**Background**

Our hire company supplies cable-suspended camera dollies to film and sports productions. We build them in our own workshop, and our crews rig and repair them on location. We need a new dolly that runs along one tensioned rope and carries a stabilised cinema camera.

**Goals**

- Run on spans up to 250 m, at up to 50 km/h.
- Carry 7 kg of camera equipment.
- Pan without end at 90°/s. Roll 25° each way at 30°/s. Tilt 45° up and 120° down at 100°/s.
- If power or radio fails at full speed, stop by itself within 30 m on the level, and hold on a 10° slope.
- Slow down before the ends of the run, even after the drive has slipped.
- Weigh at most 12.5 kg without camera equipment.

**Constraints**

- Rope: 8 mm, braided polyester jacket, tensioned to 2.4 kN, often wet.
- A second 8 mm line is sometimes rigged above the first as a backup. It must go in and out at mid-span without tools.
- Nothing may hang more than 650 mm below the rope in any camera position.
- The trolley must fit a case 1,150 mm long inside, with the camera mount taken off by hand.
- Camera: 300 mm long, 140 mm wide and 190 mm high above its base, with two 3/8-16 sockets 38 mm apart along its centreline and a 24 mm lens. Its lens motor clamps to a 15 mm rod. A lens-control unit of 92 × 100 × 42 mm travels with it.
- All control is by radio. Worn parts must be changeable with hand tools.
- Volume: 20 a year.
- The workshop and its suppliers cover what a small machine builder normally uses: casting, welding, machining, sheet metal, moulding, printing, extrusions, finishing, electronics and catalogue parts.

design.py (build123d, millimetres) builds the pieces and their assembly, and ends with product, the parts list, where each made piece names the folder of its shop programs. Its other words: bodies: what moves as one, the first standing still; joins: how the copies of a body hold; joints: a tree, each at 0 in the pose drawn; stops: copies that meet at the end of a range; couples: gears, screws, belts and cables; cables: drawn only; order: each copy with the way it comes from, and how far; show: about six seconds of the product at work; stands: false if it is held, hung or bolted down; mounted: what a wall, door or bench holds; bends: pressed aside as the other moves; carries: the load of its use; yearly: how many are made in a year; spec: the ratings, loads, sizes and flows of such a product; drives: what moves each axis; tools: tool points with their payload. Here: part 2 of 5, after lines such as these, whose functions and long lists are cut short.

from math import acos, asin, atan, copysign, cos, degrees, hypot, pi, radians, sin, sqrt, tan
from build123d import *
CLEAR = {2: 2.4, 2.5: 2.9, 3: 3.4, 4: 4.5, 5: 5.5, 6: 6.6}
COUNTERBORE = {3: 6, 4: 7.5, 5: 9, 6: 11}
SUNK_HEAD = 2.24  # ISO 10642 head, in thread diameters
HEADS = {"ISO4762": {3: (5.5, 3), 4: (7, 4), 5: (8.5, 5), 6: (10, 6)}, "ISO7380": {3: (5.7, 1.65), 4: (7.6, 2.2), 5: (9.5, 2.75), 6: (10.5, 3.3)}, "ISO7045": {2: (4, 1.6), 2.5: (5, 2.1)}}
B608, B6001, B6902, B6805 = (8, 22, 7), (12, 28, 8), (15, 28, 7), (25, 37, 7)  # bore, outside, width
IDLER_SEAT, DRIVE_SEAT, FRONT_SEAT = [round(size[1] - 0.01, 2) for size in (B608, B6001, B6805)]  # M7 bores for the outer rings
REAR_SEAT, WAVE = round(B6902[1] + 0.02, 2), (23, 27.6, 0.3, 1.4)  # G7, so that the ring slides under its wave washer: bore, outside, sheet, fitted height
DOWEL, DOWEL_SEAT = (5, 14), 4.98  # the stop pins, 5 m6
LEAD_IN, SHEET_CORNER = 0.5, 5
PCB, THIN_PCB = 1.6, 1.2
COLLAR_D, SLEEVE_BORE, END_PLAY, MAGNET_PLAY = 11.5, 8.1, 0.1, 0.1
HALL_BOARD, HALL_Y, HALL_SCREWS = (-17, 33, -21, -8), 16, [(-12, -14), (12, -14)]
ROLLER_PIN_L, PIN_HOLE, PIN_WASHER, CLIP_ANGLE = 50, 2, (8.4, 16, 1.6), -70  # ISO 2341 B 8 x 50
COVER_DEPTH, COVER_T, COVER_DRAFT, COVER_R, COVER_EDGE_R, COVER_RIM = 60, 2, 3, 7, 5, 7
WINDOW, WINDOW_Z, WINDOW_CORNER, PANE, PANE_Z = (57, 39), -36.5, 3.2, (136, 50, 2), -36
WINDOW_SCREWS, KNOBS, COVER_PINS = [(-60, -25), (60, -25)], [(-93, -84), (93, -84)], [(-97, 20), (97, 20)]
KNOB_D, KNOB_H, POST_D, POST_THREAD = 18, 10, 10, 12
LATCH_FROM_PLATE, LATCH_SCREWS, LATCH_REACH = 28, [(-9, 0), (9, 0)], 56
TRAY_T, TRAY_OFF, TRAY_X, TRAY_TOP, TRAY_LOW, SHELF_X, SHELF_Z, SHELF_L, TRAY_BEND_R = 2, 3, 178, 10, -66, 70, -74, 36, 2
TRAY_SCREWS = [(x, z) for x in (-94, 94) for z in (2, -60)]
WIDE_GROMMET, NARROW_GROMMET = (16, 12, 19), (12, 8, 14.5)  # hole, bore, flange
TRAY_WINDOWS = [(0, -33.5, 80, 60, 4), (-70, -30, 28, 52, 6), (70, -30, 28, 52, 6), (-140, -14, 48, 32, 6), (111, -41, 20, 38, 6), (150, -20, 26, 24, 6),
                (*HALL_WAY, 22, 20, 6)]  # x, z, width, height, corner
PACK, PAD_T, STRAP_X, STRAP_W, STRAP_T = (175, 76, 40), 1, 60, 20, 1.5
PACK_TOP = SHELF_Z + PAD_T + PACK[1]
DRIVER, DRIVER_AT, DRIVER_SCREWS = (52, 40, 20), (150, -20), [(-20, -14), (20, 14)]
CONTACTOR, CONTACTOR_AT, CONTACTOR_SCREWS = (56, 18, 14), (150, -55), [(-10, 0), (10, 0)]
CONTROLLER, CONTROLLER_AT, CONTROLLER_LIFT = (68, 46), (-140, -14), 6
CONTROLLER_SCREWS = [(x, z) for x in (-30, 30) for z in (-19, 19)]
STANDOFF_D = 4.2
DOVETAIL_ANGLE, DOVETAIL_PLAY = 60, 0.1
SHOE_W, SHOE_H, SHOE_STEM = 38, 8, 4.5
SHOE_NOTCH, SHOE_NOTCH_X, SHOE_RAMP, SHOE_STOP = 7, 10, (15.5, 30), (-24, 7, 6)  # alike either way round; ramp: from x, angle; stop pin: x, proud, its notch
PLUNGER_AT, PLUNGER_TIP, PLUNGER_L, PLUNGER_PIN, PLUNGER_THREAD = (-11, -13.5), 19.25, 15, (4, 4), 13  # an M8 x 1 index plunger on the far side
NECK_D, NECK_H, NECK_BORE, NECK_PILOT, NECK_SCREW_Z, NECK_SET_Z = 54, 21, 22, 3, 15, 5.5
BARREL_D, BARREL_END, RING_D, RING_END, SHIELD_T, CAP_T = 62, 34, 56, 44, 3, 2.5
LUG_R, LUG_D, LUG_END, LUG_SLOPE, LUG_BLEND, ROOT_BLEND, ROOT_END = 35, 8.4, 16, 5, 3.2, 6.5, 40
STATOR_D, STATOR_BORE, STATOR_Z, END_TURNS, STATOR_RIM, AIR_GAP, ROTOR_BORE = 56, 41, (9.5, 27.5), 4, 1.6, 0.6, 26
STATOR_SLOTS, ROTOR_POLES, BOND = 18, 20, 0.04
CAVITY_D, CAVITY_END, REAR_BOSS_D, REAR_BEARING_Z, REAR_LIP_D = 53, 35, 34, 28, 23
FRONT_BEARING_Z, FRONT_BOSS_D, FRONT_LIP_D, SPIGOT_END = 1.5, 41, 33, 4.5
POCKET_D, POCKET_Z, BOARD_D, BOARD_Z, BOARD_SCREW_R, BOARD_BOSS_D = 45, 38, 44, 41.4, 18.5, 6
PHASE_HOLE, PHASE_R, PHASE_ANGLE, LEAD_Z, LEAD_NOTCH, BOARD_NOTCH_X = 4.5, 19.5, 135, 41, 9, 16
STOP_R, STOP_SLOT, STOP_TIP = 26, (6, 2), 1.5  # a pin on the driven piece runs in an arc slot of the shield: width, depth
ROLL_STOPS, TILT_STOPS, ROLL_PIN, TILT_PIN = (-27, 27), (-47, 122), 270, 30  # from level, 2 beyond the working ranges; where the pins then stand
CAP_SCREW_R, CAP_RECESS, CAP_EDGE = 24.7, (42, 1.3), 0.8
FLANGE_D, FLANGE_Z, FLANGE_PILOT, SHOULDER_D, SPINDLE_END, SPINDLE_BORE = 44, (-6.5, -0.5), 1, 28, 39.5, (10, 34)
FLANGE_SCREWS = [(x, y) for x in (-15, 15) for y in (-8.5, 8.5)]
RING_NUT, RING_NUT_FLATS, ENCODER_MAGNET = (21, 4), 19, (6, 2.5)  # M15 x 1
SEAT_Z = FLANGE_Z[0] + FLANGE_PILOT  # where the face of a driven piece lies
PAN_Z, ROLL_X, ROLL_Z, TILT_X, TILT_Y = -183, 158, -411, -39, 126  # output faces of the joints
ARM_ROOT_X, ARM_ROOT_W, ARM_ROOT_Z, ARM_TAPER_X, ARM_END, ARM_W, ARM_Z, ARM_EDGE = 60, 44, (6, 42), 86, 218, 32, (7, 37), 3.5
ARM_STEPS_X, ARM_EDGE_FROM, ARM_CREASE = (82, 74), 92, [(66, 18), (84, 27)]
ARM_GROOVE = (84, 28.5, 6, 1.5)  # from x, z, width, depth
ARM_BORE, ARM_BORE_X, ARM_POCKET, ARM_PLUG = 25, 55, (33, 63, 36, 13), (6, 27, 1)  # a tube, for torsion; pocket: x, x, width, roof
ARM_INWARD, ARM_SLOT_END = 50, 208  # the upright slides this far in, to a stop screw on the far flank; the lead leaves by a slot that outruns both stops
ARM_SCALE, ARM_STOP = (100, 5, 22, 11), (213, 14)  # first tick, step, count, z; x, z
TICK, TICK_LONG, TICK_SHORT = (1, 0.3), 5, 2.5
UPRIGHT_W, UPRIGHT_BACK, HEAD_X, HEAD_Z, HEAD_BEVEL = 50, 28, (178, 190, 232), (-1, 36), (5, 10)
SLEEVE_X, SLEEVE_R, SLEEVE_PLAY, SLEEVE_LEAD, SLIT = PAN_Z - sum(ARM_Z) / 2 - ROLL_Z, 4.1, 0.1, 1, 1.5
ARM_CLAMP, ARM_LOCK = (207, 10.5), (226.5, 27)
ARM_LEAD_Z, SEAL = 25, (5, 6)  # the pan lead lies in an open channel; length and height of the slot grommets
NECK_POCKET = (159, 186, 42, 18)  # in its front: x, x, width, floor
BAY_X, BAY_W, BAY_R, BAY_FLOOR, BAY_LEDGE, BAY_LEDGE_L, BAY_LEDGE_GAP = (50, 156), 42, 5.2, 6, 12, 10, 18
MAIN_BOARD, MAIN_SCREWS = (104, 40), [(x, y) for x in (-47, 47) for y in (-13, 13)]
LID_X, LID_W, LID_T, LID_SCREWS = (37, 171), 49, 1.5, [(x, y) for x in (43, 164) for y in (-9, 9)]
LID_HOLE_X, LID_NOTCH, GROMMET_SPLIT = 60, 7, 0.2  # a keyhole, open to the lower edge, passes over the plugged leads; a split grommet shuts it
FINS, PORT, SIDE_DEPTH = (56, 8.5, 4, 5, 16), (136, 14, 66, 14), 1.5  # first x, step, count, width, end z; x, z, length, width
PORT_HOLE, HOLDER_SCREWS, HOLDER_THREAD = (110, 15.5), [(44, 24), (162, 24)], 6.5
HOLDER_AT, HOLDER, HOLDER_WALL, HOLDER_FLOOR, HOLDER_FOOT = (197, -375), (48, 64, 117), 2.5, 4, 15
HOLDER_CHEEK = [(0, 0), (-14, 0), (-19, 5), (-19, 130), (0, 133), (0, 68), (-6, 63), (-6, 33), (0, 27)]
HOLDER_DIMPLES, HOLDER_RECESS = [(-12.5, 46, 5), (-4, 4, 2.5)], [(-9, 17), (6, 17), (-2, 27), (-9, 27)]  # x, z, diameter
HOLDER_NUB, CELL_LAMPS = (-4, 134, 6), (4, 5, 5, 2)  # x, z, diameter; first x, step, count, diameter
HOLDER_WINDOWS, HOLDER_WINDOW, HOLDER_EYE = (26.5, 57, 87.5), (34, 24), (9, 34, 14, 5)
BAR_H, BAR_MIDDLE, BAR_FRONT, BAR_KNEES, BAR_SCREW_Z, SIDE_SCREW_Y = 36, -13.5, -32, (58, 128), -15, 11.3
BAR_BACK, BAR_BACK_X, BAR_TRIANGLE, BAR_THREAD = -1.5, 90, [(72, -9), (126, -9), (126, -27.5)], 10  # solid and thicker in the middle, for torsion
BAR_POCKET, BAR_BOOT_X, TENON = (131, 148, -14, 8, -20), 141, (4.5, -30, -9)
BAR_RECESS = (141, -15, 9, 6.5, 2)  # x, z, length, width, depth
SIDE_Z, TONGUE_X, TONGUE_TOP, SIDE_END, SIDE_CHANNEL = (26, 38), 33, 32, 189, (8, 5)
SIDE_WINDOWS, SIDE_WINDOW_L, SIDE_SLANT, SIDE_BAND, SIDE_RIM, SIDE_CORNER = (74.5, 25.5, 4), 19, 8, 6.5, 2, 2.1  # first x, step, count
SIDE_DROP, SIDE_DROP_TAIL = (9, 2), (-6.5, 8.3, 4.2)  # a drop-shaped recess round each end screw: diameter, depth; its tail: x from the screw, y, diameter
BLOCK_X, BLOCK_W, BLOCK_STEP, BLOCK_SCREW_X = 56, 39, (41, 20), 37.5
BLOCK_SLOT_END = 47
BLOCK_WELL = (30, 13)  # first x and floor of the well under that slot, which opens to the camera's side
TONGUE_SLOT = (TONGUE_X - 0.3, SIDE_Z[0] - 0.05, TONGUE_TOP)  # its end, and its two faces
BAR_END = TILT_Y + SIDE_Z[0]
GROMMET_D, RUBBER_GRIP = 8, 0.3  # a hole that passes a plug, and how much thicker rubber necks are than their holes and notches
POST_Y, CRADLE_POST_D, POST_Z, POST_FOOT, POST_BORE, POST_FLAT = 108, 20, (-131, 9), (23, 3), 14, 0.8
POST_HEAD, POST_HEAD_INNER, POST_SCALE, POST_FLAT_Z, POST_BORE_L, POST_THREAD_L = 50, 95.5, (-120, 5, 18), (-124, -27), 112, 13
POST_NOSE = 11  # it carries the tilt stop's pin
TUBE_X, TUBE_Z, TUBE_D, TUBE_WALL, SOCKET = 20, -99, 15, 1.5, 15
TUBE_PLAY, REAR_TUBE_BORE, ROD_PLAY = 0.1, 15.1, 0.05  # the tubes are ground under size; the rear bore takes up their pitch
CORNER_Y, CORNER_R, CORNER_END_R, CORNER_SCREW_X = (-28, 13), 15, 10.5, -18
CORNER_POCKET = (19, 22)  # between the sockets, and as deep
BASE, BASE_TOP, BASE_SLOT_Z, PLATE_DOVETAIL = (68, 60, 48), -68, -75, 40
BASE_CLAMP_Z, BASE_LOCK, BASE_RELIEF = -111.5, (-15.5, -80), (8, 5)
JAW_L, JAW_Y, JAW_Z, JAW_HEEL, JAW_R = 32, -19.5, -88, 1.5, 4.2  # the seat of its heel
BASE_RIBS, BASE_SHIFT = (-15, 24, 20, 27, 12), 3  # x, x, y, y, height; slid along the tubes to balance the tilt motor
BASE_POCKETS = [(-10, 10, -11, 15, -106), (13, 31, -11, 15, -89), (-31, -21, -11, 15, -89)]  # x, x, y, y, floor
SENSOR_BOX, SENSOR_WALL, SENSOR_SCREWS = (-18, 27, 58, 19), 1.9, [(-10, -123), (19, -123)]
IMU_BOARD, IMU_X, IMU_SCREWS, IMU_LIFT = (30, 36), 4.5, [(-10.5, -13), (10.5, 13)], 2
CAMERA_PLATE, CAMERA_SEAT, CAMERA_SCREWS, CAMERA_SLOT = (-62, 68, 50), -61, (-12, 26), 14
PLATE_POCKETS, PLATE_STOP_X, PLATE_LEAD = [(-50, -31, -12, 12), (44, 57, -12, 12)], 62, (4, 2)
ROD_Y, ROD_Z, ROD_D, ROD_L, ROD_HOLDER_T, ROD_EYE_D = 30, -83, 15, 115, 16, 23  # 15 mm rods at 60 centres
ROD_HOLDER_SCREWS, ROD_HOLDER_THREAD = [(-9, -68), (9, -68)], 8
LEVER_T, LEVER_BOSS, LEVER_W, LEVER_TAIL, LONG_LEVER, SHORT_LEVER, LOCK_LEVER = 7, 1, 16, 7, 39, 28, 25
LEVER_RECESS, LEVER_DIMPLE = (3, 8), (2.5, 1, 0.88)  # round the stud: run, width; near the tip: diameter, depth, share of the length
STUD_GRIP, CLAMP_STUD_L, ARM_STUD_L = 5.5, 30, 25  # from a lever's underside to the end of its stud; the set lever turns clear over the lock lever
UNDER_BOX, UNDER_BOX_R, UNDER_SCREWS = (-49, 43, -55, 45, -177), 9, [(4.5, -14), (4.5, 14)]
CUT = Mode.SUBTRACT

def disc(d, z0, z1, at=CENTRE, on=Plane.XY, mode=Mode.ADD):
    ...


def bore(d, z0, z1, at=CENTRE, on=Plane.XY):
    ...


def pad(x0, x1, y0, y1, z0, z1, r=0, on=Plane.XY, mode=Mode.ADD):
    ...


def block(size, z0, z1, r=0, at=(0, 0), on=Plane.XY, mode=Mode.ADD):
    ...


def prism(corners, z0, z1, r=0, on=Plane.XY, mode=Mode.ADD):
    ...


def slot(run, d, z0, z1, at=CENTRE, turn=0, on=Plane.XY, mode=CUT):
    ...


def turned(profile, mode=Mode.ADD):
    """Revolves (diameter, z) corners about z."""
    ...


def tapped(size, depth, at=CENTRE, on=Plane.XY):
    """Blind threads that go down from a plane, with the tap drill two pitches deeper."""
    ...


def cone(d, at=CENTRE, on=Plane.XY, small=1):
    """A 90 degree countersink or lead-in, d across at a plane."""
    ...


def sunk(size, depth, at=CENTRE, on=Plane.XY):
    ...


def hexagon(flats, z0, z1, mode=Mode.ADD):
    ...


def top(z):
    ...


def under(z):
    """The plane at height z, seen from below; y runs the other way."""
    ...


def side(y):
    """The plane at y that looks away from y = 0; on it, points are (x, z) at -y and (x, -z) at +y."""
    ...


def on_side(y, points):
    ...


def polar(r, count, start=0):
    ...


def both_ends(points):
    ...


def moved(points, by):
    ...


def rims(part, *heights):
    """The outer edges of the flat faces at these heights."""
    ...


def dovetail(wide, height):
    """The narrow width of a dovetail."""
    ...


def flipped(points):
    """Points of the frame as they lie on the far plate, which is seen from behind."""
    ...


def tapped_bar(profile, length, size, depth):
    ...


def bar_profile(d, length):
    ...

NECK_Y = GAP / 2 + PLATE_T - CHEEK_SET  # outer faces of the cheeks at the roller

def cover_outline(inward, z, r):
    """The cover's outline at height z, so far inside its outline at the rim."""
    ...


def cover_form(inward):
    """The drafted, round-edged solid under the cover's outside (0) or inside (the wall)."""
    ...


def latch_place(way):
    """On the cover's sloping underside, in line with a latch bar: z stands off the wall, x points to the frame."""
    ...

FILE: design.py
def make_cover():
    """The rim stands on z = 0, the near plate's outer face."""
    with BuildPart() as cover:
        add(cover_form(0))
        extrude(cover_outline(-COVER_RIM, 0, COVER_R + 2 + COVER_RIM), amount=COVER_T)
        add(cover_form(COVER_T), mode=CUT)
        block(WINDOW, COVER_DEPTH / 2, COVER_DEPTH, WINDOW_CORNER, (0, WINDOW_Z), mode=CUT)
        bore(CLEAR[5], COVER_DEPTH / 2, COVER_DEPTH, WINDOW_SCREWS)
        bore(CLEAR[4], COVER_DEPTH / 2, COVER_DEPTH, KNOBS)
        bore(CLEAR[3], 0, COVER_T, COVER_PINS)
        for way in (-1, 1):
            bore(CLEAR[3], -2 * COVER_T, 1, LATCH_SCREWS, Plane(latch_place(way)))
    return cover.part


def make_window():
    with BuildPart() as pane:
        block(PANE, 0, PANE[2], SHEET_CORNER, (0, PANE_Z))
        bore(CLEAR[5], 0, PANE[2], WINDOW_SCREWS)
    return pane.part


def make_cover_post():
    with BuildPart() as post:
        tapped_bar(bar_profile(POST_D, COVER_DEPTH - COVER_T), COVER_DEPTH - COVER_T, 4, POST_THREAD)
    return post.part


KNOB_BORE, KNOB_SEAT = HEADS["ISO4762"][4][0] + 0.1, KNOB_H - HEADS["ISO4762"][4][1]


def make_cover_knob():
    with BuildPart() as knob:
        turned([(CLEAR[4], 0), (KNOB_D - 2, 0), (KNOB_D, 1), (KNOB_D, KNOB_H - 1.5), (KNOB_D - 3, KNOB_H), (KNOB_BORE, KNOB_H), (KNOB_BORE, KNOB_SEAT), (CLEAR[4], KNOB_SEAT)])
    return knob.part


def tray_holes():
    """(diameter, places)"""
    return [(CLEAR[4], TRAY_SCREWS), (CLEAR[3], moved(DRIVER_SCREWS, DRIVER_AT) + moved(CONTACTOR_SCREWS, CONTACTOR_AT)), (STANDOFF_D, moved(CONTROLLER_SCREWS, CONTROLLER_AT))]


STRAP_SLOTS = [(x, PACK_TOP + 1, STRAP_W + 3, 2.5, 1) for x in (-STRAP_X, STRAP_X)]  # x, z, width, height, corner


def make_tray():
    """The back lies on z = 0; the battery stands on the shelf."""
    r, t = TRAY_BEND_R, TRAY_T
    with BuildPart() as tray:
        pad(-TRAY_X, TRAY_X, TRAY_LOW, TRAY_TOP, 0, t, SHEET_CORNER)
        pad(-SHELF_X, SHELF_X, SHELF_Z + r, TRAY_LOW, 0, t)
        revolve(tray.faces().sort_by(Axis.Y)[0], Axis((0, SHELF_Z + r, t + r), (-1, 0, 0)), 90)
        pad(-SHELF_X, SHELF_X, SHELF_Z - t, SHELF_Z, t + r, SHELF_L)
        for d, places in tray_holes():
            bore(d, 0, t, places)
        for x, z, w, h, corner in TRAY_WINDOWS + STRAP_SLOTS:
            block((w, h), 0, t, corner, (x, z), mode=CUT)
    return tray.part


def make_controller_board():
    with BuildPart() as board:
        block(CONTROLLER, 0, PCB, 2)
        bore(3.2, 0, PCB, CONTROLLER_SCREWS)
    return board.part


def make_hall_board():
    """About the counting pulley's axis."""
    with BuildPart() as board:
        pad(*HALL_BOARD, 0, PCB, 2)
        bore(2.7, 0, PCB, HALL_SCREWS)
    return board.part


# ---- Gimbal joint
def blend(sketch, radius, at_radius):
    """Rounds the inside corners where lugs or a root meet a barrel."""
    corners = sketch.vertices().filter_by(lambda v: abs(hypot(v.X, v.Y) - at_radius) < 1e-3 and abs(v.X * v.Y) > 1e-3)
    if corners:
        fillet(corners, radius)


def barrel_outline(d, root=None, lugs=()):
    """A circle with a root (length, width) along x and screw lugs at these angles."""
    with BuildSketch() as sketch:
        Circle(d / 2)
        if root:
            Rectangle(*root, align=(Align.MIN, Align.CENTER))
            blend(sketch, ROOT_BLEND, d / 2)
        for angle in lugs:
            with Locations(Rot(0, 0, angle) * Pos(LUG_R / 2, 0)):
                SlotCenterToCenter(LUG_R, LUG_D)
        if lugs:
            fillet(sketch.vertices().filter_by(lambda v: abs(hypot(v.X, v.Y) - d / 2) < 1e-3 and abs(min(abs(v.X), abs(v.Y)) - LUG_D / 2) < 1e-3), LUG_BLEND)
    return sketch.sketch


def barrel(root_l, root_w, root_end):
    """The outside of a motor housing, with its sloping lugs and the root of its arm."""
    root, tip = (root_l, root_w), 2 * LUG_R + LUG_D
    extrude(Pos(0, 0, SHIELD_T) * barrel_outline(BARREL_D, lugs=(90, 180, 270)), amount=LUG_END - SHIELD_T)
    turned([(tip - 2 * LUG_SLOPE, LUG_END), (tip + 2, LUG_END - LUG_SLOPE - 1), (tip + 2, LUG_END)], CUT)
    extrude(Pos(0, 0, SHIELD_T) * barrel_outline(BARREL_D, root), amount=min(root_end, BARREL_END) - SHIELD_T)
    if root_end > BARREL_END:
        extrude(Pos(0, 0, BARREL_END) * barrel_outline(RING_D, root), amount=root_end - BARREL_END)
    disc(BARREL_D, LUG_END, BARREL_END)
    disc(RING_D, BARREL_END, RING_END)


def cap_screws(turn):
    return polar(CAP_SCREW_R, 3, turn)


BOARD_SCREWS = polar(BOARD_SCREW_R, 2, 90)
CAP_TURN, ROLL_CAP_TURN = 60, 90


def motor_seats(cap_turn, notch_end):
    """The inside of a motor housing: stator seat, rear bearing seat, board pocket and the ways for leads."""
    seat_end, c = REAR_BEARING_Z + B6902[2] + WAVE[3], LEAD_IN
    turned([(0, SHIELD_T), (STATOR_D + 2 * c, SHIELD_T), (STATOR_D, SHIELD_T + c), (STATOR_D, STATOR_Z[1]), (CAVITY_D, STATOR_Z[1]), (CAVITY_D, CAVITY_END),
            (REAR_BOSS_D, CAVITY_END), (REAR_BOSS_D, REAR_BEARING_Z), (REAR_SEAT + 2 * c, REAR_BEARING_Z), (REAR_SEAT, REAR_BEARING_Z + c), (REAR_SEAT, seat_end),
            (REAR_LIP_D, seat_end), (REAR_LIP_D, BOARD_Z), (0, BOARD_Z)], CUT)
    bore(POCKET_D, BOARD_Z, RING_END)
    with BuildSketch(top(POCKET_Z)) as pocket:
        Circle(BOARD_D / 2)
        with Locations(*polar(BOARD_SCREW_R + 3, 2, 90)):
            SlotCenterToCenter(6, BOARD_BOSS_D, rotation=90, mode=CUT)
        blend(pocket, 2.1, BOARD_D / 2)
    extrude(pocket.sketch, amount=BOARD_Z - POCKET_Z, mode=CUT)
    pad(BOARD_SCREW_R, notch_end, -LEAD_NOTCH / 2, LEAD_NOTCH / 2, POCKET_Z, RING_END, 2.1, mode=CUT)
    bore(PHASE_HOLE, CAVITY_END, POCKET_Z, polar(PHASE_R, 1, PHASE_ANGLE))
    tapped(2, 4.5, BOARD_SCREWS, top(BOARD_Z))
    tapped(2, 4.5, cap_screws(cap_turn), top(RING_END))
    tapped(3, 6.5, polar(LUG_R, 4), under(SHIELD_T))


STOP_PLAY = degrees((STOP_SLOT[0] - DOWEL[0]) / 2 / STOP_R)  # a pin goes this far beyond the centre of its slot's end


def make_bearing_shield():
    """It has the slots of both stops: the short one serves in the roll joint, the long one in the driven tilt joint."""
    seat_end = FRONT_BEARING_Z + B6805[2]
    with BuildPart() as shield:
        extrude(barrel_outline(BARREL_D, lugs=(0, 90, 180, 270)), amount=SHIELD_T)
        disc(STATOR_D - 0.03, SHIELD_T, SPIGOT_END)
        chamfer(rims(shield.part, SPIGOT_END), 0.3)
        disc(FRONT_BOSS_D, SPIGOT_END, seat_end)
        bore(FRONT_SEAT, FRONT_BEARING_Z, seat_end)
        cone(FRONT_SEAT + 2 * LEAD_IN, on=top(seat_end), small=FRONT_SEAT - 1)
        bore(FRONT_LIP_D, 0, FRONT_BEARING_Z)
        sunk(3, SHIELD_T, polar(LUG_R, 4), under(0))
        with BuildSketch():
            for pin, (start, end) in ((ROLL_PIN, ROLL_STOPS), (TILT_PIN, TILT_STOPS)):
                with BuildLine(mode=Mode.PRIVATE) as path:
                    CenterArc((0, 0), STOP_R, pin + start + STOP_PLAY, end - start - 2 * STOP_PLAY)
                SlotArc(path.wire(), STOP_SLOT[0])
        extrude(amount=STOP_SLOT[1], dir=(0, 0, 1), mode=CUT)
    return shield.part


SLEEVE_Z = (FRONT_BEARING_Z + B6805[2], REAR_BEARING_Z)
NUT_Z = REAR_BEARING_Z + B6902[2]
SPINDLE_RELIEF, RELIEF_Z = (13.4, 1.5), NUT_Z - 1


def make_spindle():
    (face, back), c, core = FLANGE_Z, LEAD_IN, B6902[0] - 0.02
    with BuildPart() as spindle:
        turned([(0, face), (FLANGE_D - 2 * c, face), (FLANGE_D, face + c), (FLANGE_D, back), (SHOULDER_D, back), (SHOULDER_D, FRONT_BEARING_Z),
                (B6805[0], FRONT_BEARING_Z), (B6805[0], SLEEVE_Z[0] - 2 * c), (B6805[0] - 2 * c, SLEEVE_Z[0] - c), (core, SLEEVE_Z[0] - c),
                (core, RELIEF_Z), (SPINDLE_RELIEF[0], RELIEF_Z), (SPINDLE_RELIEF[0], RELIEF_Z + SPINDLE_RELIEF[1]), (B6902[0], RELIEF_Z + SPINDLE_RELIEF[1]),
                (B6902[0], SPINDLE_END - 0.8), (B6902[0] - 1.6, SPINDLE_END), (0, SPINDLE_END)])
        bore(SPINDLE_BORE[0], face, face + SPINDLE_BORE[1])
        bore(ENCODER_MAGNET[0] + MAGNET_PLAY, SPINDLE_END - ENCODER_MAGNET[1], SPINDLE_END)
        bore(4, face, back, FLANGE_SCREWS)
    return spindle.part


def make_rotor_sleeve():
    (low, high), seat, inner, c = SLEEVE_Z, ROTOR_BORE - BOND, B6902[0] + 0.02, LEAD_IN
    with BuildPart() as part:
        turned([(inner, low), (SHOULDER_D, low), (SHOULDER_D, STATOR_Z[0]), (seat, STATOR_Z[0]), (seat, STATOR_Z[1] - c), (seat - 2 * c, STATOR_Z[1]),
                (inner + 2.5, STATOR_Z[1]), (inner + 2.5, high), (inner + c, high), (inner, high - c / 2)])
    return part.part


def make_ring_nut():
    """Its small face bears on the inner ring only."""
    (d, high), bore_d = RING_NUT, B6902[0]
    with BuildPart() as nut:
        turned([(bore_d, 0), (d - 3, 0), (d, 1.5), (d, high), (bore_d, high)])
        block((2 * d, RING_NUT_FLATS), 0, high, mode=Mode.INTERSECT)
    return nut.part


def make_motor_cap():
    """The rim stands on z = 0."""
    with BuildPart() as cap:
        turned([(0, CAP_RECESS[1]), (CAP_RECESS[0], CAP_RECESS[1]), (CAP_RECESS[0], -0.8), (POCKET_D - 0.1, -0.8), (POCKET_D - 0.1, 0), (RING_D, 0),
                (RING_D, CAP_T - CAP_EDGE), (RING_D - 2 * CAP_EDGE, CAP_T), (0, CAP_T)])
        sunk(2, CAP_T, cap_screws(0), top(CAP_T))
    return cap.part


def make_joint_board():
    """The parts stand on top and face the spindle; the sockets lie below, under the cap, and the leads rise to them through the notches."""
    with BuildPart() as board:
        disc(BOARD_D, 0, THIN_PCB)
        for way in (-1, 1):
            pad(way * BOARD_NOTCH_X, way * BOARD_D, -LEAD_NOTCH / 2, LEAD_NOTCH / 2, 0, THIN_PCB, 1.5, mode=CUT)
        bore(2.2, 0, THIN_PCB, BOARD_SCREWS)
    return board.part


def flange_seat(on, depth, head_at=None, pilot=FLANGE_PILOT):
    """The pilot and screw holes for a spindle's flange, in a face; the heads are sunk from head_at on."""
    bore(FLANGE_D + 0.05, -pilot, 0, on=on)
    bore(CLEAR[4], -depth, 0, FLANGE_SCREWS, on)
    if head_at:
        bore(COUNTERBORE[4], -depth, -head_at, FLANGE_SCREWS, on)


# ---- Pan link
FLANGE_GRIP = 7.5  # from SEAT_Z to the heads of the flange screws


def make_pan_neck():
    """The underside lies on z = 0; the dovetail shoe runs along x."""
    height, stem = NECK_H + SHOE_STEM + SHOE_H, dovetail(SHOE_W, SHOE_H)
    with BuildPart() as neck:
        prism([(-stem / 2, NECK_H), (stem / 2, NECK_H), (stem / 2, height - SHOE_H), (SHOE_W / 2, height), (-SHOE_W / 2, height), (-stem / 2, height - SHOE_H)],
              -NECK_D / 2, NECK_D / 2, on=Plane.YZ)
        disc(NECK_D, 0, height, mode=Mode.INTERSECT)
        disc(NECK_D, 0, NECK_H)
        (ramp, angle), (stop, _, notch), out = SHOE_RAMP, SHOE_STOP, NECK_D / 2
        for x in (-1, 1):
            slot(notch, notch, height - SHOE_H, height, [(x * (stop + DOWEL[0] / 2 - notch), 0)])
            for y in (-1, 1):
                block((SHOE_NOTCH, SHOE_H), height - SHOE_H, height, 1.6, (x * SHOE_NOTCH_X, y * (stem + SHOE_H) / 2), mode=CUT)
                prism([(x * ramp, y * SHOE_W / 2), (x * out, y * (SHOE_W / 2 - (out - ramp) * tan(radians(angle)))), (x * out, y * SHOE_W / 2)], height - SHOE_H, height, mode=CUT)
        flange_seat(under(0), height, FLANGE_GRIP + NECK_PILOT - FLANGE_PILOT, NECK_PILOT)
        bore(NECK_BORE, NECK_PILOT + 2, height)
        bore(10.5, -1, 0, on=Plane.YZ.offset(out), at=[(0, NECK_SCREW_Z)])
        tapped(4, 10, [(0, NECK_SCREW_Z)], Plane.YZ.offset(out - 1))
        tapped(3, 6, [(0, NECK_SET_Z)], Plane.YZ.offset(out))
    return neck.part


def ticks(first, step, count):
    """(place, length) of the ticks of a scale."""
    return [(first + k * step, TICK_SHORT if k % 2 else TICK_LONG) for k in range(count)]


ARM_SLOT = (ROLL_X + ARM_LEAD_Z - ARM_INWARD - LEAD_NOTCH / 2, ARM_SLOT_END)
ARM_STOPS = {ARM_W / 2: ARM_STOP, -ARM_W / 2: (ROLL_X + HEAD_Z[0] - ARM_INWARD - HEADS["ISO4762"][3][0] / 2, ARM_STOP[1])}  # by flank


def make_pan_arm():
    (low, high), (root_low, root_high), half = ARM_Z, ARM_ROOT_Z, ARM_W / 2
    with BuildPart() as arm:
        barrel(ARM_ROOT_X - 10, ARM_ROOT_W, root_high)
        with BuildSketch(top(SHIELD_T)) as plan:
            Polygon(*[(x, way * w / 2) for way in (1, -1) for x, w in [(ARM_ROOT_X - 10, ARM_ROOT_W), (ARM_ROOT_X, ARM_ROOT_W), (ARM_TAPER_X, ARM_W), (ARM_END, ARM_W)][::way]], align=None)
            fillet(plan.vertices().filter_by(lambda v: ARM_ROOT_X - 1 < v.X < ARM_TAPER_X + 1), 2 * ROOT_BLEND)
        extrude(plan.sketch, amount=root_high - SHIELD_T, dir=(0, 0, 1))
        pad(LUG_R + LUG_D / 2, ARM_END, -ARM_ROOT_W, ARM_ROOT_W, SHIELD_T, root_low, mode=CUT)
        for x, face, step in zip(ARM_STEPS_X, ARM_ROOT_Z, ARM_Z):
            prism([(x, face), (x + abs(step - face), step), (ARM_END, step), (ARM_END, face)], -ARM_ROOT_W, ARM_ROOT_W, on=Plane.XZ, mode=CUT)
        (x0, z0), (x1, z1) = ARM_CREASE
        for y in (-half, half):
            prism(on_side(y, [(x0, 0), (x0, z0), (2 * x1 - x0, 2 * z1 - z0), (2 * x1 - x0, 0)]), 0, half, 2.6, side(y), CUT)  # the root falls to the arm's flank along a crease
            for face in (under(low), top(high)):  # bevelled edges, which run out toward the root
                with BuildSketch(face.offset(LEAD_IN)) as bevel:
                    with Locations((ARM_END, y + (1 if y > 0 else -1))):
                        SlotCenterToCenter(2 * (ARM_END - ARM_EDGE_FROM), 2 * (ARM_EDGE + LEAD_IN + 1))
                extrude(bevel.sketch, amount=-ARM_EDGE - 2 * LEAD_IN, taper=45, mode=CUT)
            x, z, width, depth = ARM_GROOVE
            slot(2 * (ARM_END - x), width, -depth, depth, on_side(y, [(ARM_END, z)]), on=side(y))
        start, end, width, roof = ARM_POCKET
        pad(start, end, -width / 2, width / 2, roof, root_high, 6.2, mode=CUT)
        bottom = Plane((ARM_BORE_X, 0, sum(ARM_Z) / 2), z_dir=(-1, 0, 0))
        bore(ARM_BORE, ARM_BORE_X - ARM_END, 0, on=bottom)
        with Locations(bottom):  # the drill's point
            Cone(ARM_BORE / 2, 0, ARM_BORE / 2 / tan(radians(59)), align=(Align.CENTER, Align.CENTER, Align.MIN), mode=CUT)
        slot(ARM_SLOT[1] - ARM_SLOT[0] - LEAD_NOTCH, LEAD_NOTCH, sum(ARM_Z) / 2, high, [(sum(ARM_SLOT) / 2, 0)])
        motor_seats(CAP_TURN, start + 8)
        first, step, count, z = ARM_SCALE
        for length in (TICK_LONG, TICK_SHORT):
            slot(length - TICK[0], TICK[0], -TICK[1], 0, on_side(1, [(x, z + length / 2) for x, l in ticks(first, step, count) if l == length]), 90, side(half))
        for y, stop in ARM_STOPS.items():
            bore(3, -half, 0, on_side(y, [stop]), side(y))
    return arm.part


BAY_MIDDLE = sum(BAY_X) / 2

def make_upright():
    """x runs up from the roll axis and z rearward; +y is the side with the levers."""
    (neck, chin, crown), (front, back), half = HEAD_X, HEAD_Z, UPRIGHT_W / 2
    with BuildPart() as upright:
        barrel(BAY_X[0], UPRIGHT_W, UPRIGHT_BACK)
        with BuildSketch(Plane.XZ) as flank:
            Polygon((BAY_X[0], SHIELD_T), (neck + 4, SHIELD_T), (chin, front), (crown - HEAD_BEVEL[0], front), (crown, front + HEAD_BEVEL[1]), (crown, back - 3),
                    (crown - 3, back), (chin, back), (neck, UPRIGHT_BACK), (BAY_X[0], UPRIGHT_BACK), align=None)
            fillet(flank.vertices().filter_by(lambda v: neck - 1 < v.X < chin - 1), ROOT_BLEND)
        extrude(flank.sketch, amount=half, both=True)
        motor_seats(ROLL_CAP_TURN, BARREL_D / 2 + 3)
        pad(-RING_D, -BOARD_SCREW_R, -LEAD_NOTCH / 2, LEAD_NOTCH / 2, POCKET_Z, RING_END, mode=CUT)
        # sleeve for the pan arm, slit at the top
        opening = (ARM_Z[1] - ARM_Z[0] + SLEEVE_PLAY, ARM_W + SLEEVE_PLAY)
        block(opening, front, back, SLEEVE_R, (SLEEVE_X, 0), mode=CUT)
        with BuildSketch(top(front)) as mouth:
            with Locations((SLEEVE_X, 0)):
                RectangleRounded(opening[0] + 2 * SLEEVE_LEAD, opening[1] + 2 * SLEEVE_LEAD, SLEEVE_R + SLEEVE_LEAD)
        extrude(mouth.sketch, amount=SLEEVE_LEAD, taper=45, mode=CUT)
        pad(SLEEVE_X, crown, -SLIT / 2, SLIT / 2, front, back, mode=CUT)
        bore(5, -half, 0, on_side(1, [ARM_CLAMP]), side(half))
        bore(CLEAR[4], -half, 0, on_side(1, [ARM_LOCK]), side(half))
        bore(4, -half, 0, [ARM_LOCK], side(-half))
        pad(BAY_X[1] - 1, SLEEVE_X, -LEAD_NOTCH / 2, LEAD_NOTCH / 2, ARM_LEAD_Z - SEAL[1] / 2, back, mode=CUT)
        start, end, width, floor = NECK_POCKET
        pad(start, end, -width / 2, width / 2, front, floor, 8.2, mode=CUT)
        # bay for the main board
        pad(*BAY_X, -BAY_W / 2, BAY_W / 2, BAY_LEDGE, UPRIGHT_BACK, BAY_R, mode=CUT)
        pad(BAY_X[0] + BAY_LEDGE_L, BAY_X[1] - BAY_LEDGE_L, -BAY_W / 2, BAY_W / 2, BAY_FLOOR, BAY_LEDGE, BAY_R, mode=CUT)
        pad(*BAY_X, -BAY_LEDGE_GAP / 2, BAY_LEDGE_GAP / 2, BAY_FLOOR, BAY_LEDGE, BAY_R, mode=CUT)
        tapped(2.5, 5.5, moved(MAIN_SCREWS, (BAY_MIDDLE, 0)), top(BAY_LEDGE))
        tapped(3, 7.5, LID_SCREWS, top(UPRIGHT_BACK))
        first, step, count, width, end = FINS
        for y in (-half, half):
            slot(2 * end, width, -SIDE_DEPTH, 0, on_side(y, [(first + k * step, 0) for k in range(count)]), 90, side(y))
            tapped(3, HOLDER_THREAD, on_side(y, HOLDER_SCREWS), side(y))
        block(PORT[2:], -SIDE_DEPTH, 0, 3.2, on_side(1, [PORT[:2]])[0], side(half), CUT)
        bore(GROMMET_D, -half / 2, 0, on_side(1, [PORT_HOLE]), side(half))
    return upright.part


def make_upright_lid():
    with BuildPart() as lid:
        pad(*LID_X, -LID_W / 2, LID_W / 2, 0, LID_T, SHEET_CORNER)
        bore(WIDE_GROMMET[0], 0, LID_T, [(LID_HOLE_X, 0)])
        pad(LID_X[0], LID_HOLE_X, -LID_NOTCH / 2, LID_NOTCH / 2, 0, LID_T, mode=CUT)
        bore(CLEAR[3], 0, LID_T, LID_SCREWS)
    return lid.part


def make_gimbal_board():
    with BuildPart() as board:
        block(MAIN_BOARD, 0, PCB, 5)
        bore(2.7, 0, PCB, MAIN_SCREWS)
    return board.part


def holder_screws():
    return [(ROLL_X + z - HOLDER_AT[0], ROLL_Z + x - HOLDER_AT[1]) for x, z in HOLDER_SCREWS]


HOLDER_SINK = 3


def make_battery_holder():
    (length, width, height), wall, inner = HOLDER, HOLDER_WALL, UPRIGHT_W / 2
    with BuildPart() as holder:
        pad(0, length / 2, -width / 2, width / 2, 0, height)
        pad(0, length, -width / 2, width / 2, 0, height, 3)
        pad(0, length + 2, -width / 2, width / 2, 0, HOLDER_FOOT, 3)
        for y in (-width / 2, width / 2):
            prism([(x, -z if y > 0 else z) for x, z in HOLDER_CHEEK + [(2, 27), (2, 0)]], inner - width / 2, 0, on=side(y))
            disc(HOLDER_NUB[2], inner - width / 2, 0, on_side(y, [HOLDER_NUB[:2]]), side(y))
            bore(CLEAR[3], inner - width / 2, 0, on_side(y, holder_screws()), side(y))
            bore(COUNTERBORE[3] + 0.5, -HOLDER_SINK, 0, on_side(y, holder_screws()), side(y))
            for x, z, d in HOLDER_DIMPLES:
                bore(d, -HOLDER_SINK / 2, 0, on_side(y, [(x, z)]), side(y))
            prism(on_side(y, HOLDER_RECESS), -0.6, 0, 1, side(y), CUT)
        pad(wall, length - wall, wall - width / 2, width / 2 - wall, HOLDER_FLOOR, height, 2, mode=CUT)
        pad(length - wall - 2, length + 2, wall - width / 2, width / 2 - wall, HOLDER_FOOT, height, mode=CUT)  # the battery lifts, and leaves rearward
        for z in HOLDER_WINDOWS:
            block(HOLDER_WINDOW, -width, width, 2, (length / 2, z), Plane.XZ, CUT)
        pad(-1, wall + 1, -8, 8, 0, HOLDER_FLOOR + 12, mode=CUT)  # way for the leads
        start, end, drop, d = HOLDER_EYE
        prism([(start, 1), (start, -drop), (end - 4, -drop), (end, 1)], -3, 3, on=Plane.XZ)
        bore(d, -3, 3, [((start + end) / 2 + 1, -drop / 2)], Plane.XZ)
    return holder.part


def lever(length):
    """A clamp lever about its stud; the boss stands on z = 0. A nut locks it there at any angle, so that it bites where it has room to swing."""
    face = LEVER_BOSS + LEVER_T
    prism([(-LEVER_TAIL, -LEVER_W / 2 + 1), (length * 0.3, -LEVER_W / 2), (length, -LEVER_W / 2 + 2), (length, LEVER_W / 2 - 2), (length * 0.3, LEVER_W / 2), (-LEVER_TAIL, LEVER_W / 2 - 1)],
          LEVER_BOSS, face, 2.5)
    disc(LEVER_W - 5.5, 0, LEVER_BOSS)
    bore(5, 0, face)
    slot(*LEVER_RECESS, STUD_GRIP, face, [(LEVER_RECESS[0] / 2, 0)])
    pad(length * 0.35, length * 0.8, -3.3, 3.3, 0, face, 2.1, mode=CUT)
    d, depth, share = LEVER_DIMPLE
    bore(d, face - depth, face, [(length * share, 0)])


def make_long_lever():
    with BuildPart() as part:
        lever(LONG_LEVER)
        chamfer(rims(part.part, LEVER_BOSS + LEVER_T), 1)
    return part.part


def make_short_lever():
    with BuildPart() as part:
        lever(SHORT_LEVER)
        chamfer(rims(part.part, LEVER_BOSS + LEVER_T), 1)
    return part.part


# ---- Roll fork
BAR_BOOT_Z = BAR_FRONT + SEAL[1] / 2


def make_crossbar():
    """About the roll spindle: x across, y up, z rearward."""
    half, (knee, elbow) = BAR_H / 2, BAR_KNEES
    side_of_plan = [(knee, BAR_BACK), (BAR_BACK_X, SEAT_Z), (BAR_END, SEAT_Z), (BAR_END, BAR_FRONT), (elbow, BAR_FRONT), (knee, BAR_MIDDLE)]
    with BuildPart() as bar:
        with BuildSketch(Plane.XZ.offset(-half)) as plan:
            Polygon(*side_of_plan, *flipped(side_of_plan)[::-1], align=None)
            fillet(plan.vertices().filter_by(lambda v: abs(v.X) < BAR_END - 1), 30)
        extrude(plan.sketch, amount=BAR_H, dir=Plane.XZ.z_dir)
        flange_seat(top(BAR_BACK), BAR_BACK - BAR_MIDDLE, pilot=BAR_BACK - FLANGE_Z[0])
        cone(SUNK_HEAD * 4, FLANGE_SCREWS, under(BAR_MIDDLE))
        bore(DOWEL_SEAT, BAR_MIDDLE, BAR_BACK, [(STOP_R, 0)])
        for way in (-1, 1):
            with BuildSketch(Plane.XZ.offset(-half)) as window:
                Polygon(*[(way * x, z) for x, z in BAR_TRIANGLE], align=None)
                fillet(window.vertices(), 3.2)
            extrude(window.sketch, amount=BAR_H, dir=Plane.XZ.z_dir, mode=CUT)
            x0, x1, y0, y1, floor = BAR_POCKET
            pad(way * x0, way * x1, y0, y1, BAR_FRONT, floor, 3.2, mode=CUT)
            x, z, length, width, depth = BAR_RECESS
            slot(length - width, width, -depth, 0, on_side(1, [(way * x, z)]), on=side(half))
            pad(way * BAR_END, way * (BAR_END + TENON[0]), 0.03 - SIDE_CHANNEL[0] / 2, SIDE_CHANNEL[0] / 2 - 0.03, *TENON[1:])
            end = Plane((way * BAR_END, 0, BAR_SCREW_Z), (0, 1, 0), (way, 0, 0))
            tapped(4, BAR_THREAD, both_ends([(SIDE_SCREW_Y, 0)]), end)
        block((LEAD_NOTCH, half), BAR_FRONT, BAR_FRONT + SEAL[1], at=(-BAR_BOOT_X, -half), mode=CUT)  # the boot goes in from the front, on its finished lead
    return bar.part


SIDE_SCREW_X = ROLL_X + BAR_SCREW_Z - TILT_X
SIDE_SINK, BLOCK_SINK = 4.5, 4.2


def make_side_arm():
    """In the tilt joint's coordinates."""
    (inner, outer), half = SIDE_Z, BAR_H / 2
    first, step, count = SIDE_WINDOWS
    with BuildPart() as arm:
        pad(TONGUE_X, SIDE_END, -half, half, inner, outer, 2)
        pad(TONGUE_X, BLOCK_X, -half, half, TONGUE_TOP, outer, mode=CUT)
        for z, lead in ((inner, LEAD_IN), (TONGUE_TOP, -LEAD_IN)):
            prism([(TONGUE_X, z), (TONGUE_X + LEAD_IN, z), (TONGUE_X, z + lead)], -half, half, on=Plane.XZ, mode=CUT)
        for way in (-1, 1):
            near, far = way * SIDE_BAND, way * (half - SIDE_RIM)
            for x in [first + k * step for k in range(count)]:
                prism([(x - 2, near), (x + SIDE_WINDOW_L - 2, near), (x + SIDE_WINDOW_L + SIDE_SLANT - 2, far), (x + SIDE_SLANT - 2, far)], inner, outer, SIDE_CORNER, mode=CUT)
            prism([(BLOCK_X + 3, near), (first - 8.5, near), (first - 8.5 + SIDE_SLANT, far), (BLOCK_X + 3, far)], inner, outer, SIDE_CORNER, mode=CUT)
            with BuildSketch(top(outer)):
                with Locations((SIDE_SCREW_X, way * SIDE_SCREW_Y)):
                    Circle(SIDE_DROP[0] / 2)
                with Locations((SIDE_SCREW_X + SIDE_DROP_TAIL[0], way * SIDE_DROP_TAIL[1])):
                    Circle(SIDE_DROP_TAIL[2] / 2)
                make_hull()
            extrude(amount=SIDE_DROP[1], dir=(0, 0, -1), mode=CUT)
        pad(TONGUE_X - 5, SIDE_END, -SIDE_CHANNEL[0] / 2, SIDE_CHANNEL[0] / 2, inner, inner + SIDE_CHANNEL[1], mode=CUT)
        pad(TONGUE_X - 5, BLOCK_SLOT_END + 1, -SIDE_CHANNEL[0] / 2, SIDE_CHANNEL[0] / 2, inner, outer, 3.2, mode=CUT)
        screws = [(x, y) for x in (BLOCK_SCREW_X, SIDE_SCREW_X) for y in (-SIDE_SCREW_Y, SIDE_SCREW_Y)]
        bore(CLEAR[4], inner, outer, screws)
        bore(COUNTERBORE[4], outer - SIDE_SINK, outer, screws[2:])
    return arm.part


def make_tilt_housing():
    """The inner jaw is forked, so the arm's channel lies open all along: a finished lead is laid in, and its plug goes through the well to the cap's side."""
    screws, (well, floor) = [(BLOCK_SCREW_X, y) for y in (-SIDE_SCREW_Y, SIDE_SCREW_Y)], BLOCK_WELL
    with BuildPart() as housing:
        barrel(BLOCK_X, BLOCK_W, ROOT_END)
        fillet(housing.edges().filter_by(Axis.Z).group_by(Axis.X)[-1], 2)
        pad(BLOCK_STEP[0], BLOCK_X, -BLOCK_W, BLOCK_W, 0, BLOCK_STEP[1], mode=CUT)
        pad(TONGUE_SLOT[0], BLOCK_X, -BLOCK_W, BLOCK_W, *TONGUE_SLOT[1:], mode=CUT)  # slot for the arm's tongue
        motor_seats(CAP_TURN, BLOCK_SLOT_END)
        pad(STATOR_D / 2 + 0.5, BLOCK_SLOT_END, -LEAD_NOTCH / 2, LEAD_NOTCH / 2, TONGUE_TOP - 1, ROOT_END, 2.1, mode=CUT)
        slot(BLOCK_SLOT_END - well - LEAD_NOTCH, LEAD_NOTCH, floor, TONGUE_TOP, [((well + BLOCK_SLOT_END) / 2, 0)])
        slot(2 * (BLOCK_X - BLOCK_STEP[0]) - LEAD_NOTCH, LEAD_NOTCH, BLOCK_STEP[1], TONGUE_SLOT[1], [(BLOCK_X, 0)])
        bore(COUNTERBORE[4], ROOT_END - BLOCK_SINK, ROOT_END, screws)
        bore(CLEAR[4], TONGUE_TOP, ROOT_END, screws)
        tapped(4, 8, screws, top(TONGUE_SLOT[1]))
    return housing.part


# ---- Tilt cradle
HEAD_FACE = TILT_Y + SEAT_Z - POST_Y  # from a post's axis to the face that takes the spindle
HEAD_TOP = 19


def make_post_head():
    """z runs outward along the tilt axis from the post's axis; the post comes in from -y."""
    inner, pin = POST_HEAD_INNER - POST_Y, polar(STOP_R, 1, TILT_PIN)
    with BuildPart() as head:
        with BuildSketch(top(inner)):
            Circle(POST_HEAD / 2)
            with Locations(*pin):
                Circle(POST_NOSE / 2)
            make_hull()
        extrude(amount=HEAD_FACE - inner, dir=(0, 0, 1))
        chamfer(rims(head.part, inner), 1.5)
        bore(DOWEL_SEAT, inner, HEAD_FACE, pin)
        flange_seat(top(HEAD_FACE), HEAD_FACE - inner, FLANGE_GRIP)
        bore(CRADLE_POST_D, -POST_Z[1], POST_HEAD, on=Plane.XZ)
        bore(CLEAR[6], -POST_HEAD, 0, on=Plane.XZ)
        bore(COUNTERBORE[6], -POST_HEAD, -HEAD_TOP, on=Plane.XZ)
    return head.part


def make_cradle_post():
    """The scale faces -y."""
    (low, high), d, c = POST_Z, CRADLE_POST_D - 0.04, LEAD_IN
    with BuildPart() as post:
        turned([(0, low), (POST_FOOT[0] - 2 * c, low), (POST_FOOT[0], low + c), (POST_FOOT[0], low + POST_FOOT[1]), (d, low + POST_FOOT[1]), (d, high - c), (d - 2 * c, high), (0, high)])
        bore(POST_BORE, low, low + POST_BORE_L)
        tapped(6, POST_THREAD_L, on=top(high))
        flat = side(POST_FLAT - CRADLE_POST_D / 2)
        pad(-d, d, *POST_FLAT_Z, 0, 2, on=flat, mode=CUT)
        for length in (TICK_LONG, TICK_SHORT):
            slot(length - TICK[0], TICK[0], -TICK[1], 0, [(0, z) for z, l in ticks(*POST_SCALE) if l == length], on=flat)
    return post.part


def make_corner_clamp():
    """About the post's axis, at the height of the cross tubes; z runs outward."""
    inner, outer = CORNER_Y
    lean = acos((CORNER_R - CORNER_END_R) / TUBE_X)
    with BuildPart() as corner:
        with BuildSketch(top(inner)):
            Circle(CORNER_R)
            with Locations(*both_ends([(TUBE_X, 0)])):
                Circle(CORNER_END_R)
            flank = [(TUBE_X + CORNER_END_R * cos(lean), CORNER_END_R * sin(lean)), (CORNER_R * cos(lean), CORNER_R * sin(lean))]
            upper = flank + [(-x, y) for x, y in flank[::-1]]
            Polygon(*upper, *[(-x, -y) for x, y in upper], align=None)
        extrude(amount=outer - inner)
        chamfer(rims(corner.part, outer), 1.5)
        bore(CRADLE_POST_D, -CORNER_R, CORNER_R, on=Plane.XZ)
        bore(TUBE_D, inner, inner + SOCKET, both_ends([(TUBE_X, 0)]))
        cone(TUBE_D + 2 * LEAD_IN, both_ends([(TUBE_X, 0)]), under(inner), TUBE_D - 1)
        block(CORNER_POCKET, inner, inner + SOCKET, 5.2, mode=CUT)
        pad(-TUBE_X - CORNER_END_R, 0, -CORNER_R, CORNER_R, -SLIT / 2, SLIT / 2, mode=CUT)
        bore(CLEAR[5], 0, outer, [(CORNER_SCREW_X, 0)])
        bore(5, inner, 0, [(CORNER_SCREW_X, 0)])
    return corner.part


TUBE_L = 2 * (POST_Y + CORNER_Y[0] + SOCKET)


def make_cross_tube():
    with BuildPart() as tube:
        disc(TUBE_D - TUBE_PLAY, -TUBE_L / 2, TUBE_L / 2)
        chamfer(tube.edges().filter_by(GeomType.CIRCLE), LEAD_IN)
        bore(TUBE_D - 2 * TUBE_WALL, -TUBE_L / 2, TUBE_L / 2)
    return tube.part


BASE_BOTTOM = BASE_TOP - BASE[2]


def make_camera_base():
    """In the cradle's coordinates."""
    wide = PLATE_DOVETAIL + DOVETAIL_PLAY
    narrow, front, half = dovetail(wide, BASE_TOP - BASE_SLOT_Z), -BASE[0] / 2, BASE[1] / 2
    x0, x1, y0, y1, rib = BASE_RIBS
    with BuildPart() as base:
        block(BASE, BASE_BOTTOM, BASE_TOP, 3)
        prism([(-wide / 2, BASE_SLOT_Z), (wide / 2, BASE_SLOT_Z), (narrow / 2, BASE_TOP), (-narrow / 2, BASE_TOP)], front, -front, on=Plane.YZ, mode=CUT)
        for *sides, floor in BASE_POCKETS:
            pad(*sides, floor, BASE_SLOT_Z, 4.2, mode=CUT)
        for x, d in ((-TUBE_X, TUBE_D), (TUBE_X, REAR_TUBE_BORE)):
            bore(d, -half, half, [(x, TUBE_Z)], Plane.XZ)
            cone(d + 2 * LEAD_IN, [(x, TUBE_Z)], side(-half), d - 1)
        # the front tube is gripped across a slit; the wall bends at the relief
        pad(front, front + BASE_RELIEF[1], -half, half, TUBE_Z - BASE_RELIEF[0] / 2, TUBE_Z + BASE_RELIEF[0] / 2, mode=CUT)
        pad(-TUBE_X - SLIT / 2, -TUBE_X + SLIT / 2, -half, half, BASE_BOTTOM, TUBE_Z, mode=CUT)
        bore(CLEAR[5], front, -TUBE_X, [(0, BASE_CLAMP_Z)], Plane.YZ)
        tapped(5, 12, [(0, -BASE_CLAMP_Z)], Plane((SLIT / 2 - TUBE_X, 0, 0), (0, 1, 0), (-1, 0, 0)))
        # seat of the jaw that grips the camera plate
        for y, floor in ((JAW_Y, JAW_Z), (0, BASE_SLOT_Z)):
            pad(2 * front, BASE_LOCK[0] + JAW_L / 2 + JAW_R + 1, -2 * half, y, floor, BASE_TOP, JAW_R, mode=CUT)
        tapped(4, 11, [BASE_LOCK], side(JAW_Y))
        for way in (-1, 1):
            pad(x0, x1, way * y0, way * y1, BASE_BOTTOM - rib, BASE_BOTTOM, 3)
            bore(3, y0 - y1, 0, on_side(way, SENSOR_SCREWS), side(way * y1))
        disc(5, BASE_BOTTOM - IMU_LIFT, BASE_BOTTOM, moved(IMU_SCREWS, (IMU_X, 0)))
        tapped(2, 5, [(x + IMU_X, -y) for x, y in IMU_SCREWS], under(BASE_BOTTOM - IMU_LIFT))
    return base.part


def make_plate_jaw():
    """In the cradle's coordinates. It rocks on its heel, and its flank presses the camera plate into the dovetail."""
    outer, inner, slope = -BASE[1] / 2, JAW_Y - JAW_HEEL, tan(radians(DOVETAIL_ANGLE))
    lip, root = -dovetail(PLATE_DOVETAIL, BASE_TOP - BASE_SLOT_Z) / 2, BASE_SLOT_Z + (inner + PLATE_DOVETAIL / 2) * slope
    with BuildPart() as jaw:
        with BuildSketch(Plane.YZ.offset(BASE_LOCK[0] - JAW_L / 2)) as section:
            Polygon((outer, JAW_Z), (JAW_Y, JAW_Z), (JAW_Y, JAW_Z + JAW_HEEL), (inner, JAW_Z + JAW_HEEL * (1 + slope)), (inner, root), (lip, BASE_TOP), (outer, BASE_TOP), align=None)
            fillet(section.vertices().filter_by(lambda v: abs(v.X - inner) < 0.01), JAW_R)
        extrude(amount=JAW_L, dir=(1, 0, 0))
        bore(CLEAR[4], outer - JAW_Y, 0, [BASE_LOCK], side(outer))
    return jaw.part


def make_imu_board():
    """The parts face down, so y runs the other way."""
    with BuildPart() as board:
        block(IMU_BOARD, 0, PCB, 2)
        bore(2.2, 0, PCB, [(x, -y) for x, y in IMU_SCREWS])
    return board.part


SENSOR_BOTTOM = BASE_BOTTOM - SENSOR_BOX[3]
SENSOR_FLOOR, SENSOR_LEAD = 3, (-10, -124)


def make_sensor_box():
    x0, x1, width, _ = SENSOR_BOX
    half, wall = width / 2, SENSOR_WALL
    with BuildPart() as box:
        pad(x0, x1, -half, half, SENSOR_BOTTOM, BASE_BOTTOM, 4)
        pad(x0 + wall, x1 - wall, wall - half, half - wall, SENSOR_BOTTOM + SENSOR_FLOOR, BASE_BOTTOM, 3.1, mode=CUT)
        bore(CLEAR[3], -half, half, SENSOR_SCREWS, Plane.XZ)
        sunk(4, SENSOR_FLOOR, UNDER_SCREWS, top(SENSOR_BOTTOM + SENSOR_FLOOR))
        bore(GROMMET_D, x1 - wall, x1, [SENSOR_LEAD], Plane.YZ)
    return box.part


CAMERA_SCREW_SEAT, PLATE_SHOULDER = CAMERA_SEAT - 7, BASE_TOP + 0.5
PLATE_WAIST = dovetail(PLATE_DOVETAIL, PLATE_SHOULDER - BASE_SLOT_Z)


def make_camera_plate():
    """In the cradle's coordinates."""
    x0, x1, width = CAMERA_PLATE
    half = [(PLATE_DOVETAIL / 2, BASE_SLOT_Z), (PLATE_WAIST / 2, PLATE_SHOULDER), (width / 2, PLATE_SHOULDER), (width / 2, CAMERA_SEAT)]
    with BuildPart() as plate:
        prism(half + [(-y, z) for y, z in half[::-1]], x0, x1, on=Plane.YZ)
        for y in (-PLATE_DOVETAIL / 2, PLATE_DOVETAIL / 2):  # the end that enters the base
            prism([(x1 - PLATE_LEAD[0], y), (x1, y), (x1, y - copysign(PLATE_LEAD[1], y))], BASE_SLOT_Z, PLATE_SHOULDER, mode=CUT)
        for sides in PLATE_POCKETS:
            pad(*sides, BASE_SLOT_Z, CAMERA_SEAT - 4, 6.2, mode=CUT)
        tapped(4, 9.5, [(PLATE_STOP_X, 0)], under(BASE_SLOT_Z))  # a stop, so that the loosened plate can't slide out
        slots = [(x, 0) for x in CAMERA_SCREWS]
        slot(CAMERA_SLOT, 10, BASE_SLOT_Z, CAMERA_SEAT, slots)  # for 3/8-16 camera screws
        slot(CAMERA_SLOT, 17, BASE_SLOT_Z, CAMERA_SCREW_SEAT, slots)
        tapped(3, ROD_HOLDER_THREAD, [(y, -z) for y, z in ROD_HOLDER_SCREWS], Plane((x0, 0, 0), (0, 1, 0), (-1, 0, 0)))
    return plate.part


def make_rod_holder():
    """Across the camera: the face on the camera plate is z = 0, and z runs forward."""
    with BuildPart() as holder:
        with BuildSketch() as outline:
            with Locations((0, ROD_Z)):
                Rectangle(2 * ROD_Y, 10)
            with Locations(*both_ends([(ROD_Y, ROD_Z)])):
                Circle(ROD_EYE_D / 2)
            with Locations((0, CAMERA_SEAT - 2)):
                Rectangle(28, CAMERA_SEAT - 2 - ROD_Z, align=(Align.CENTER, Align.MAX))
            fillet(outline.vertices().filter_by(lambda v: abs(v.X) < 16 and v.Y > CAMERA_SEAT - 3), 3)
            fillet(outline.vertices().filter_by(lambda v: 13 < abs(v.X) < ROD_Y and abs(abs(v.Y - ROD_Z) - 5) < 0.01), 3.1)
        extrude(amount=ROD_HOLDER_T)
        bore(ROD_D + ROD_PLAY, 0, ROD_HOLDER_T, both_ends([(ROD_Y, ROD_Z)]))
        bore(CLEAR[3], 0, ROD_HOLDER_T, ROD_HOLDER_SCREWS)
        bore(COUNTERBORE[3], ROD_HOLDER_T - 6, ROD_HOLDER_T, ROD_HOLDER_SCREWS)
        bore(4, -ROD_Z, ROD_EYE_D - ROD_Z, both_ends([(ROD_Y, ROD_HOLDER_T / 2)]), Plane.XZ)
    return holder.part


def make_lens_rod():
    with BuildPart() as rod:
        disc(ROD_D, 0, ROD_L)
    return rod.part


# ---- Standard parts
def make_screw(kind, d, length):
    tip = [(0, -length), (0.77 * d, -length), (d, 0.115 * d - length)]
    with BuildPart() as screw:
        if kind == "ISO10642":
            turned(tip + [(d, (1 - SUNK_HEAD) * d / 2), (SUNK_HEAD * d, 0), (0, 0)])
            hexagon(0.62 * d, -0.4 * d, 0, CUT)
        elif kind == "ISO4026":
            turned(tip + [(d, 0), (0, 0)])
            hexagon(d / 2, -d / 2, 0, CUT)
        else:
            head, high = HEADS[kind][d]
            crown = [(head, 0.9 * high), (0.9 * head, high)] if kind == "ISO4762" else [(head, 0.15 * high), (0.88 * head, 0.48 * high), (0.68 * head, 0.8 * high), (0.48 * head, high)]
            turned(tip + [(d, 0), (head, 0), *crown, (0, high)])
            hexagon((0.78 if kind == "ISO4762" else 0.6) * d, 0.4 * high, high, CUT)
    return screw.part


def make_nut(d, flats, high, collar=0):
    with BuildPart() as nut:
        hexagon(flats, 0, high)
        if collar:
            disc(0.94 * flats, high, high + collar)
        bore(d, 0, high + collar)
    return nut.part


def make_ring(inner, outer, high):
    """A washer, spacer or bearing ring; with no bore, a pin or magnet."""
    with BuildPart() as ring:
        disc(outer, 0, high)
        if inner:
            bore(inner, 0, high)
    return ring.part


def bearing_rings(size):
    inner, outer, width = size
    split = inner + 0.32 * (outer - inner)
    return make_ring(inner, split, width), make_ring(split + 0.1, outer, width)


R_CLIP_D, R_CLIP_L = 1.6, 30
R_CLIP_Z = 2 * NECK_Y + PIN_WASHER[2] + R_CLIP_D / 2 + 0.1  # from under the pin's head


def make_roller_pin():
    with BuildPart() as pin:
        turned([(0, -3), (13, -3), (14, -2.5), (14, 0), (B608[0], 0), (B608[0], ROLLER_PIN_L - 2), (B608[0] - 2, ROLLER_PIN_L), (0, ROLLER_PIN_L)])
        bore(PIN_HOLE, -B608[0], B608[0], [(0, R_CLIP_Z)], Plane.YZ)
    return pin.part


def make_r_clip():
    grip, loop, bend, y = (B608[0] + R_CLIP_D) / 2 + 0.05, 2.4 * R_CLIP_D, 2 * R_CLIP_D, 3.2 * R_CLIP_D
    x = sqrt((grip + bend) ** 2 - y ** 2)
    back = -x - sqrt((bend + loop) ** 2 - (y - loop) ** 2)
    f, g, tip = loop / (loop + bend), grip / (grip + bend), R_CLIP_L + back - loop - R_CLIP_D / 2
    with BuildPart() as clip:
        with BuildLine() as wire:
            Line((tip, 0), (back, 0))
            a = TangentArc((back, 0), (back + f * (-x - back), loop + f * (y - loop)), tangent=(-1, 0))
            b = TangentArc(a @ 1, (-g * x, g * y), tangent=a % 1)
            c = TangentArc(b @ 1, (g * x, g * y), tangent=b % 1)
            TangentArc(c @ 1, (x + 0.77 * bend, y - 0.64 * bend), tangent=c % 1)
        with BuildSketch(Plane((tip, 0, 0), z_dir=(-1, 0, 0))):
            Circle(R_CLIP_D / 2)
        sweep(path=wire.line)
    return clip.part


def make_key(width, length):
    with BuildPart() as key:
        slot(length - width, width, 0, width, turn=90, on=Plane.YZ, mode=Mode.ADD)
    return key.part


def make_thumb_screw(d, length, head):
    with BuildPart() as screw:
        turned([(0, -length), (d - 1, -length), (d, 0.5 - length), (d, 0), (head - 1, 0), (head, 0.5), (head, 3.5), (head - 1, 4), (0, 4)])
    return screw.part


def make_wave_washer():
    inner, outer, sheet, high = WAVE
    rise = (high - sheet) / 2
    edges = [Edge.make_spline([(x, y, rise + rise * cos(radians(30 * k))) for k, (x, y) in enumerate(polar(d / 2, 36))], periodic=True) for d in (inner, outer)]
    with BuildPart() as washer:
        extrude(Face.make_surface_from_curves(*edges), amount=sheet, dir=(0, 0, 1))
    return washer.part


def make_plunger_body():
    with BuildPart() as body:
        disc(8, -PLUNGER_L, 0)
        hexagon(10, 0, 5)
        bore(PLUNGER_PIN[0] + 0.05, -PLUNGER_L, 5)
    return body.part


def make_plunger_pin():
    """Sprung outward; its knob draws it back flush."""
    d, tip = PLUNGER_PIN[0], -PLUNGER_L - PLUNGER_PIN[1]
    with BuildPart() as pin:
        turned([(0, tip), (d - 0.8, tip), (d, tip + 0.4), (d, 5), (11, 5), (11, 14), (18, 17), (18, 20), (14, 22), (0, 22)])
    return pin.part
